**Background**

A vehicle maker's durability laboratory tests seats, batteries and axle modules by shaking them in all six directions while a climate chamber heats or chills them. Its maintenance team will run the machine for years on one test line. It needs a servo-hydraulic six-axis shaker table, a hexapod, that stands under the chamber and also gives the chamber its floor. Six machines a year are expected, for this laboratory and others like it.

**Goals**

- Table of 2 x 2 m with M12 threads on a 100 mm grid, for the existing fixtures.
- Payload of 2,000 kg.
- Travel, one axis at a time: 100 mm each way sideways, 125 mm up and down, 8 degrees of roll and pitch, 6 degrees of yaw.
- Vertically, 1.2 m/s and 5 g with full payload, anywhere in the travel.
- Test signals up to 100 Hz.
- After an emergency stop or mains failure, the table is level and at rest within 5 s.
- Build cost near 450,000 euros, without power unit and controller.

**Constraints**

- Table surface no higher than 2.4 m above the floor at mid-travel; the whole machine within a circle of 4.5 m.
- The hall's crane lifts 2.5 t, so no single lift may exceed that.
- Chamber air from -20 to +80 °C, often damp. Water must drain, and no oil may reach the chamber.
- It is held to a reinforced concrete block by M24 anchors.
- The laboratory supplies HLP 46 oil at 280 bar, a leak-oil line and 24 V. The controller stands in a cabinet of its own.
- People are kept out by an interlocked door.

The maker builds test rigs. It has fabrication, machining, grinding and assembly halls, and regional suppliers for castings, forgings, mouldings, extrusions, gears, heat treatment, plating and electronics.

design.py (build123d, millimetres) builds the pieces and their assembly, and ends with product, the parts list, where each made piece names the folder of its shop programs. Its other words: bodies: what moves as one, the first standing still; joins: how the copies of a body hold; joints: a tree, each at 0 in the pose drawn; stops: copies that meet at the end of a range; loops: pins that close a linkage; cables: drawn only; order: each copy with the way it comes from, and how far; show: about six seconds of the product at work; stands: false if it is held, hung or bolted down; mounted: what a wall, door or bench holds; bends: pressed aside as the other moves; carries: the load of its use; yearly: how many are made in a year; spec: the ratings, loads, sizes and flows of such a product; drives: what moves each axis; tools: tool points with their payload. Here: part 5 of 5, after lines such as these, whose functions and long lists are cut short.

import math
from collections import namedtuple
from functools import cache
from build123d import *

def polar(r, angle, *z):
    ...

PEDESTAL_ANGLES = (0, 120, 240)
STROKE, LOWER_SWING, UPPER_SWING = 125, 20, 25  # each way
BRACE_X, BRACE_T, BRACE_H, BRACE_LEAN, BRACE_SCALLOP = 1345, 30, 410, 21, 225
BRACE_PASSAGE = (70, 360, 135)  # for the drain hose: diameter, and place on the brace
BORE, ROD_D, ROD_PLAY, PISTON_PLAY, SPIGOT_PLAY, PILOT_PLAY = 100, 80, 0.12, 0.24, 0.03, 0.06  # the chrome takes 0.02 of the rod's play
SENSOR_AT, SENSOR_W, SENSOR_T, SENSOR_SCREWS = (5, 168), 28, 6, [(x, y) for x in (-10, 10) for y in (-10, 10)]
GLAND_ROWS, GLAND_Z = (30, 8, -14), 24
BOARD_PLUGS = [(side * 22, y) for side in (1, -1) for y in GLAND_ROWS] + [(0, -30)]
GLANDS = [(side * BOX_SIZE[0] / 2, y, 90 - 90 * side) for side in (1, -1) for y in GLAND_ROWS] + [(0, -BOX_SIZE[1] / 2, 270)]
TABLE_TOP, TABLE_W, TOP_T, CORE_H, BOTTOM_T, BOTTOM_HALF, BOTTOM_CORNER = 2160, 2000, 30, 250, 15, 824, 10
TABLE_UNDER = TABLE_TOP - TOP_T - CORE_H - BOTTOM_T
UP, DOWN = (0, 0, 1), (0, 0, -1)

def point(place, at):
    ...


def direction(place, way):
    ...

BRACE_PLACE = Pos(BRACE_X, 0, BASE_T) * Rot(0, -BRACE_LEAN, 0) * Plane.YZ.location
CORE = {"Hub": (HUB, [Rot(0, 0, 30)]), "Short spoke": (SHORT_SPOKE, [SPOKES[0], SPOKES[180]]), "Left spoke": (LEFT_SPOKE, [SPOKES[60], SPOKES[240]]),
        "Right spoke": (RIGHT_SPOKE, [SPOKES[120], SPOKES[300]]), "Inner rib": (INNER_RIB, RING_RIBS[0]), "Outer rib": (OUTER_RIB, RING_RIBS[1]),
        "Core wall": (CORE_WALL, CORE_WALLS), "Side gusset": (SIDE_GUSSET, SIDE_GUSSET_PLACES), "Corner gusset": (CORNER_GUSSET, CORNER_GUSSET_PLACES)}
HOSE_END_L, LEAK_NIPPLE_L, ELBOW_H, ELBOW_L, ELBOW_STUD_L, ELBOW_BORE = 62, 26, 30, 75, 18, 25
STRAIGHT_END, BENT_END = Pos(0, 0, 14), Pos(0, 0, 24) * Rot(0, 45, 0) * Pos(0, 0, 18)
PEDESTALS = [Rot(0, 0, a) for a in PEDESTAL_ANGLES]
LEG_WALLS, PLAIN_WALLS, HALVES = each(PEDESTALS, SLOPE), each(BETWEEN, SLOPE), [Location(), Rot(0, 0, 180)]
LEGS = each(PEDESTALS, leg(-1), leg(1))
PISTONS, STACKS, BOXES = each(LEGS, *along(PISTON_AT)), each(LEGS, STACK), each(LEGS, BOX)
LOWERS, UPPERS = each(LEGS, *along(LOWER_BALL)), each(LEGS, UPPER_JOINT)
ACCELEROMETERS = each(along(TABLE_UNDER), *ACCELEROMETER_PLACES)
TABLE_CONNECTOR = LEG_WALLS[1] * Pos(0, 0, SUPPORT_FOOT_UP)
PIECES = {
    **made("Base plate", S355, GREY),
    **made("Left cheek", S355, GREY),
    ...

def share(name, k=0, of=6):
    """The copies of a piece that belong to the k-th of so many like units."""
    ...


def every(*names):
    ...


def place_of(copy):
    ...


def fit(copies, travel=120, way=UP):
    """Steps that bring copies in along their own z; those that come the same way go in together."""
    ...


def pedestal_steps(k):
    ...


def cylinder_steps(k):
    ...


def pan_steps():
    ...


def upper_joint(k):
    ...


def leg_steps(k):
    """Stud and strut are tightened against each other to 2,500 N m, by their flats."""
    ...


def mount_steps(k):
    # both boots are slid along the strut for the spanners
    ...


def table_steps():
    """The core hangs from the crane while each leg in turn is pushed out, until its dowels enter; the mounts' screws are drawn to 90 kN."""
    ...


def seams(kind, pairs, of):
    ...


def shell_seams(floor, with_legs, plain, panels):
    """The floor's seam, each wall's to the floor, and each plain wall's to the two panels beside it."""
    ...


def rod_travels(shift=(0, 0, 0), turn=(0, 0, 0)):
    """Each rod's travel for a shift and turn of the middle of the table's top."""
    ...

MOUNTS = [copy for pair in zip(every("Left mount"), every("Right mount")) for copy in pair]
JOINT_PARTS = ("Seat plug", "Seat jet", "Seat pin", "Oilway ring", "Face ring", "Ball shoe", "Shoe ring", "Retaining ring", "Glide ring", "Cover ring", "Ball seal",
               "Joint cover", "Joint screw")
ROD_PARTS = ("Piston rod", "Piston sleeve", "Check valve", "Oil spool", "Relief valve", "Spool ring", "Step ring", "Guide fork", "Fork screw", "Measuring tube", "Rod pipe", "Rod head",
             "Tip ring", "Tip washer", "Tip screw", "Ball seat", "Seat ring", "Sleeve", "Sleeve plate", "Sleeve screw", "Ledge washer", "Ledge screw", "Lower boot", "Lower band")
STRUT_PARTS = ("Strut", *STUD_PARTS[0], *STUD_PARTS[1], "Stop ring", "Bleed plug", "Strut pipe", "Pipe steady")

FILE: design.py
BODIES = {"frame": every("Base plate"),
          **{f"rod {k + 1}": [copy for name in ROD_PARTS for copy in share(name, k)]
             + [copy for name in (*JOINT_PARTS, "Pipe ring") for copy in share(name, 2 * k, 12)] for k in range(6)},
          **{f"strut {k + 1}": [copy for name in STRUT_PARTS for copy in share(name, k)] + share("Pipe ring", 2 * k + 1, 12) for k in range(6)},
          "table": every("Top plate", "Top screw", "Thread insert", "Bottom plate", *CORE, "Pillar", "Corner plate", "Corner screw", "Gusset screw", "Damping mat",
                         "Table insulation", "Table type plate", "Accelerometer", "Accelerometer screw", "Mount washer", "Mount screw")
          + [copy for k in range(6) for copy in upper_joint(k)]}
SPOKE_COPIES = [f"{name}-{n}" for n in (1, 2) for name in ("Short spoke", "Left spoke", "Right spoke")]

# MAG fillet welds on pedestals and supports, TIG on the pan, projection welds on its nuts, MIG on the table's core.
# The cylinders' seats and the core's faces have stock, and are cut after welding; each member's share of that has its own program
JOINS = (seams("weld", [("Base plate", b) for b in ("Left cheek", "Right cheek", "Inner wall", "Centre web", "Brace")]
               + [(a, b) for a in ("Inner wall", "Arch plate") for b in ("Left cheek", "Right cheek", "Centre web", "Ridge bar", "Seat plate")]
               + [("Ridge bar", "Centre web"), ("Ridge bar", "Seat plate"), ("Brace", "Centre web"), ("Support web", "Support top"), ("Support web", "Support foot")], 3)
         + [[share(inner, k, 3)[n], f"{wall}-{k + 1}", "weld"] for k in range(3) for n, wall in enumerate(("Left cheek", "Right cheek")) for inner in ("Brace", "Seat plate")]
         + shell_seams("Bottom sheet", "Outer leg skin", "Outer plain skin", sorted(2 * every("Outer leg skin")))
         + shell_seams("Floor sheet", "Inner leg skin", "Inner plain skin", every("Leg panel"))
         + seams("weld", [("Base plate", "Foot weld"), ("Inner leg skin", "Leg panel"), ("Outer leg skin", "Cross rib"), ("Outer plain skin", "Wall rib")], 3)
         + seams("weld", [("Inner leg skin", "Cross rib"), ("Inner plain skin", "Wall rib")], 3) + seams("weld", [("Seat plate", "Roof weld")], 6)
         + seams("weld", [("Bottom sheet", "Floor rib"), ("Floor sheet", "Floor rib"), ("Bottom plate", "Pillar")], 1) + seams("weld", [("Floor sheet", "Drain tube")], 2)
         + seams("weld", [("Outer leg skin", "Leg wall nut"), ("Outer plain skin", "Plain wall nut")], 3)
         + seams("weld", [("Bottom plate", name) for name in CORE if "gusset" not in name], 1) + seams("weld", [("Corner plate", "Corner gusset")], 4)
         + [["Hub-1", spoke, "weld"] for spoke in SPOKE_COPIES]
         + [[spoke, f"Core wall-{n}", "weld"] for spoke, n in zip(SPOKE_COPIES, (2, 3, 3, 4, 1, 1))]
         + [[f"{name}-{k + 1}", SPOKE_COPIES[(k + n) % 6], "weld"] for name in ("Inner rib", "Outer rib") for k in range(6) for n in (1, 2)]
         + [[copy, f"Core wall-{n}", "weld"] for copy, n in zip(every("Side gusset"), [1] * 4 + [3] * 4 + [2] * 5 + [4] * 5)]
         + seams("glue", [("Bottom plate", "Damping mat"), ("Bottom plate", "Table insulation")], 1)
         + [["Left cheek-1", "Frame type plate-1", "glue"], ["Core wall-1", "Table type plate-1", "glue"]]
         + [[a, b, "glue"] for skin, foam, of in (("Bottom sheet", "Floor foam", 2), ("Outer leg skin", "Leg foam", 3), ("Outer plain skin", "Plain foam", 3))
            for k in range(of) for a, b in zip(share(skin, k, of) + share(foam, k, of), share(foam, k, of))]
         + [[a, b, "glue"] for k in range(6) for a, b in zip([f"Outer leg skin-{k // 2 + 1}"] + share("Leg packing", k), share("Leg packing", k))]
         + seams("glue", [("Piston rod", "Oil spool"), ("Oil spool", "Rod pipe"), ("Ball stud", "Strut pipe"), ("Strut pipe", "Pipe steady")], 6)
         + [[pin, f"{'Upper' if k % 2 else 'Ball'} seat-{k // 2 + 1}", "press"] for k in range(12) for pin in share("Seat pin", k, 12) + share("Seat plug", k, 12)]
         + [[dowel, MOUNTS[k // 2], "press"] for k, dowel in enumerate(every("Mount dowel"))]
         + seams("clamp", [("Lower band", "Lower boot"), ("Lower boot", "Sleeve"), ("Upper band", "Upper boot")], 6)
         + [[boot, wedge, "clamp"] for boot, wedge in zip(every("Upper boot"), MOUNTS)])


def cable(d, finish, *through):
    return {"d": d, "finish": finish, "through": list(through)}


def via(frame, at, way, body="frame"):
    return [body, point(frame, at), direction(frame, tuple(Vector(way).normalized()))]


def cylinder_lines(k):
    """A cylinder's cables and hoses; they run round to its back and never move"""
    side = 2 * (k % 2) - 1

    def on_leg(at, way):
        return via(LEGS[k], at, way)

    def in_pedestal(at, way):
        return via(PEDESTALS[k // 2], *[(x, side * y, z) for x, y, z in (at, way)])

    def ends(name, at, way):
        return [via(place_of(copy), at, way) for copy in share(name, k)]
    back, nipple, drain = (-1, 0, 0), (0, 0, LEAK_NIPPLE_L), (ELBOW_L, 0, ELBOW_H)
    servos, glands, heads, tails = ends("Servo valve", (0, 46, 56), (0, 1, 0)), ends("Gland", (0, 0, 22), DOWN), ends("Head leak nipple", nipple, UP), ends("Tail leak nipple", nipple, DOWN)
    plugs = [[gland, via(BOXES[k], (x, y, GLAND_Z), polar(-1, angle, 0))] for gland, (x, y), (*_, angle) in zip(glands, BOARD_PLUGS, GLANDS)]
    sensors, hose = ends("Pressure sensor", (0, SENSOR_W / 2, 10), (0, 1, 0)), (0, 0, HOSE_END_L)
    inner, outer = list(zip(ends("Port nipple", point(BENT_END, hose), direction(BENT_END, UP)), ends("Hose nipple", point(STRAIGHT_END, hose), DOWN)))[::-side]
    return [
        cable(4, "grey plastic", sensors[0], on_leg((147, -25, -200), (0, -1, 0)), on_leg((100, -100, -215), back), on_leg((-80, -100, -305), back), *plugs[0]),
        cable(5, "grey plastic", servos[1], on_leg((220, -160, -328), back), on_leg((-80, -100, -327), back), *plugs[1]),
        cable(5, "grey plastic", *ends("Coil plug", (14, 0, 8), (1, 0, 0)), on_leg((326, -116, -352), (-3, 0, 1)), on_leg((200, -114, -335), back),
              on_leg((-80, -100, -349), back), *plugs[2]),
        cable(5, "grey plastic", servos[0], on_leg((220, 118, -328), back), on_leg((-80, 100, -305), back), *plugs[3]),
        cable(4, "grey plastic", sensors[1], on_leg((-45, 100, -450), UP), on_leg((-48, 100, -360), UP), on_leg((-80, 100, -327), back), *plugs[4]),
        cable(5, "grey plastic", *ends("Tail socket", (0, 0, 22), UP), on_leg((135, -20, -902), (0, -4, 1)), on_leg((105, -48, -880), (-4, -2, 3)),
              on_leg((0, -100, -810), (-2, 0, 1)), on_leg((-88, -48, -755), (-1, 2, 2)), on_leg((-102, 0, -680), UP), on_leg((-102, 0, -560), UP),
              on_leg((-112, 92, -375), UP), *plugs[5]),
        cable(3, "grey plastic", on_leg((8, 0, -884), (1, 0, 0)), on_leg((36, 0, -884), (1, 0, 0)), *ends("Tail socket", (0, 0, -10), UP)),
        cable(6.5, "grey plastic", *ends("Base connector", (0, 0, 55), UP), in_pedestal((1165, 350, 360), (0, -2, 3)), in_pedestal((1165, 256, 545), UP), *plugs[6]),
        cable(29, "black rubber", inner[0], in_pedestal((1153, 40, 590), (-5, -1, -8)), inner[1]),
        cable(29, "black rubber", outer[0], in_pedestal((1140, 475, 578), (-2, 0, -1)), in_pedestal((1018, 414, 520), (-4, -5, -2)),
              in_pedestal((990, 248, 456), (2, -6, -3)), outer[1]),
        cable(9, "black rubber", heads[0], on_leg((-132, 76, -181), DOWN), on_leg((-132, 76, -626), DOWN), tails[1]),
        cable(9, "black rubber", heads[1], on_leg((-132, -76, -581), DOWN), on_leg((-132, -76, -626), DOWN), tails[0]),
        cable(34, "black rubber", *ends("Cap leak nipple", drain, (1, 0, 0)), in_pedestal(point(BRACE_PLACE, (*BRACE_PASSAGE[1:], BRACE_T / 2)), (-5, 0, -1)),
              *ends("Supply leak nipple", drain, back))]


def table_lines():
    """The accelerometers' bus runs under the table, and hangs in a slack loop to the rear pedestal's ridge"""
    def under(angle, r, heading):
        return via(Pos(0, 0, TABLE_UNDER), polar(r, angle, -16), polar(1, heading, 0), "table")

    def plug(k, side, way):
        return via(ACCELEROMETERS[k], (0, side * 36, 16), (0, side * way, 0), "table")
    links = [cable(6, "grey plastic", plug(k, 1, 1), under(a - 9, 690, a + 180), under(a - 60, 200, a + 210), under(a - 111, 690, a - 120), plug(k - 1, -1, -1))
             for k, a in enumerate(PEDESTAL_ANGLES) if k != 1]
    rear = LEG_WALLS[1]
    return links + [cable(6, "grey plastic", plug(1, 1, 1), under(95, 830, 80), via(rear, (240, -600, -100), (-1, 0, 0)), via(rear, (185, -480, -110), (0, 1, 0)),
                          via(rear, (195, -60, -55), (0, 1, 0)), via(rear, (50, 0, 25), (-1, 0, 0)), via(TABLE_CONNECTOR, (0, 0, 55), DOWN))]


# Supplies, for each cylinder; the controller's cabinet and the power unit stand apart and are left out:
#   oil HLP 46 at 280 bar, filtered to 3 microns, 220 l/min at the peaks, which the accumulators smooth: supply block, pressure hose, manifold,
#     servo valves, limiting valve, return hose. At full speed the servo valves take 150 bar, the oilways 60 and the loaded table's weight 25.
#     The bearings' and ball joints' spent oil gathers in the tail; its 20 l/min run down the DN25 drain by their own weight, to the leak-oil pump
#   from the cabinet: base connector, twelve-core trunk, J1 of the terminal board
#   solenoid valve, 24 V 1.25 A, which holds the limiting valve at its high setting: the stop relay's contacts in its live core and in its return, fuse F1, J2
#   two servo valves, 40 mA each from the controller's valve drivers, with opposite signs: J3 and J4
#   sensors, 24 V 0.1 A: fuse F2; displacement transducer at J5, the chambers' pressures at J6 and J7; each gives the controller 4 to 20 mA
#   for the table, three accelerometers, 24 V 0.12 A and their bus, fused in the cabinet: table connector
# The machine has no brake: it is safe when it is parked on its rear heads, and the door stays locked until it is.
#   Stop button or mains failure: the controller, on its battery, brakes the table, levels it and parks it within 3 s, on 12 l from the power unit's
#     accumulators. Only then does the two-channel relay drop the valve drivers, the solenoids and the shut-off valve, which dumps the line
#   Controller dead, a signal lost, or an upper ball past 22 degrees, which a separate monitor works out: the relay cuts the valve drivers at once and the
#     solenoids after 0.2 s. The spools' null is set 5 % inward, so all rods run home at 90 mm/s whatever their load, with 14 kN at most and their bearings fed
CABLES = [line for k in range(6) for line in cylinder_lines(k)] + table_lines()

PISTON_AREA, SUPPLY_BAR, PAYLOAD = math.pi * (BORE ** 2 - ROD_D ** 2) / 4, 280, 2000

product = {
    "name": "Servo-hydraulic hexapod shaker table",
    "yearly": 6,
    "pieces": PIECES,
    "bodies": BODIES,
    "joins": JOINS,
    "joints": [  # a rod has its whole stroke alone or with all the others; in mixed moves the controller keeps the balls off their stops
        *[{"name": f"rod {k + 1}", "type": "slide", "on": "frame", "moves": f"rod {k + 1}", "at": point(at, (0, 0, 0)), "axis": direction(at, UP),
           "range": [-STROKE, STROKE]} for k, at in enumerate(PISTONS)],
        *[{"name": f"lower ball {k + 1}", "type": "ball", "on": f"rod {k + 1}", "moves": f"strut {k + 1}", "at": point(at, (0, 0, 0)), "axis": direction(at, UP),
           "range": [-LOWER_SWING, LOWER_SWING]} for k, at in enumerate(LOWERS)],
        {"name": "upper ball 1", "type": "ball", "on": "strut 1", "moves": "table", "at": point(UPPERS[0], (0, 0, 0)), "axis": direction(LEGS[0], UP),
         "range": [-UPPER_SWING, UPPER_SWING]}],
    "loops": [{"type": "ball", "between": [f"strut {k + 1}", "table"], "at": point(UPPERS[k], (0, 0, 0)), "axis": direction(LEGS[k], UP)} for k in range(1, 6)],
    "stops": [{"joint": f"rod {k + 1}", "at": at, "between": [f"Piston sleeve-{k + 1}", head]} for k in range(6) for at, head in zip((STROKE, -STROKE), share("Bearing head", k))],
    # an upper boot gives way to the strut's whole end: the tube, the stop ring, and the stud that swings the tube from inside
    "bends": [[f"{soft}-{k + 1}", f"{hard}-{k + 1}"] for k in range(6)
              for soft, hard in (("Lower boot", "Strut"), ("Upper boot", "Strut"), ("Upper boot", "Stop ring"), ("Upper boot", "Upper stud"))],
    "drives": [{"joint": f"rod {k + 1}", "by": [f"Barrel-{k + 1}", f"Piston rod-{k + 1}"], "rated": 63000, "peak": round(PISTON_AREA * SUPPLY_BAR / 10, -3),
                "speed": 1300, "brake": False} for k in range(6)],
    "tools": [{"on": "Top plate-1", "at": [0, 0, TABLE_TOP], "payload_kg": PAYLOAD}],
    "carries": [{"on": ["Top plate-1"], "newtons": round(PAYLOAD * 9.81)}],
    "cables": CABLES,
    "order": ([step for k in range(3) for step in pedestal_steps(k)] + [step for k in range(6) for step in cylinder_steps(k)]
              + fit(every("Frame type plate"), 20) + fit(every("Table connector")) + fit(every("Table connector screw")) + pan_steps()
              + [step for steps in (leg_steps, mount_steps) for k in range(6) for step in steps(k)] + table_steps()),
    "show": [{"move": rod_travels(**pose), "seconds": 0.6} for pose in (
        dict(shift=(0, 0, 140)), dict(shift=(0, 0, -140)), dict(shift=(110, 0, 0)), dict(shift=(-110, 0, 0)), dict(shift=(0, 110, 0)), dict(shift=(0, -110, 0)),
        dict(turn=(9, 0, 0)), dict(turn=(0, 9, 0)), dict(turn=(-9, 0, 0)), dict(turn=(0, -9, 0)), dict(turn=(0, 0, 7)), dict(turn=(0, 0, -7)), {})],
    "stands": False,  # anchored, and run inside a fence or chamber with a door switch: legs, table and pan would crush a hand
    "mounted": every("Base plate", "Anchor stud"),
    "spec": {"grams": 7_400_000,
             "volts": 24, "loads": [{"in": barrel, "bar": SUPPLY_BAR} for barrel in every("Barrel")]},
}
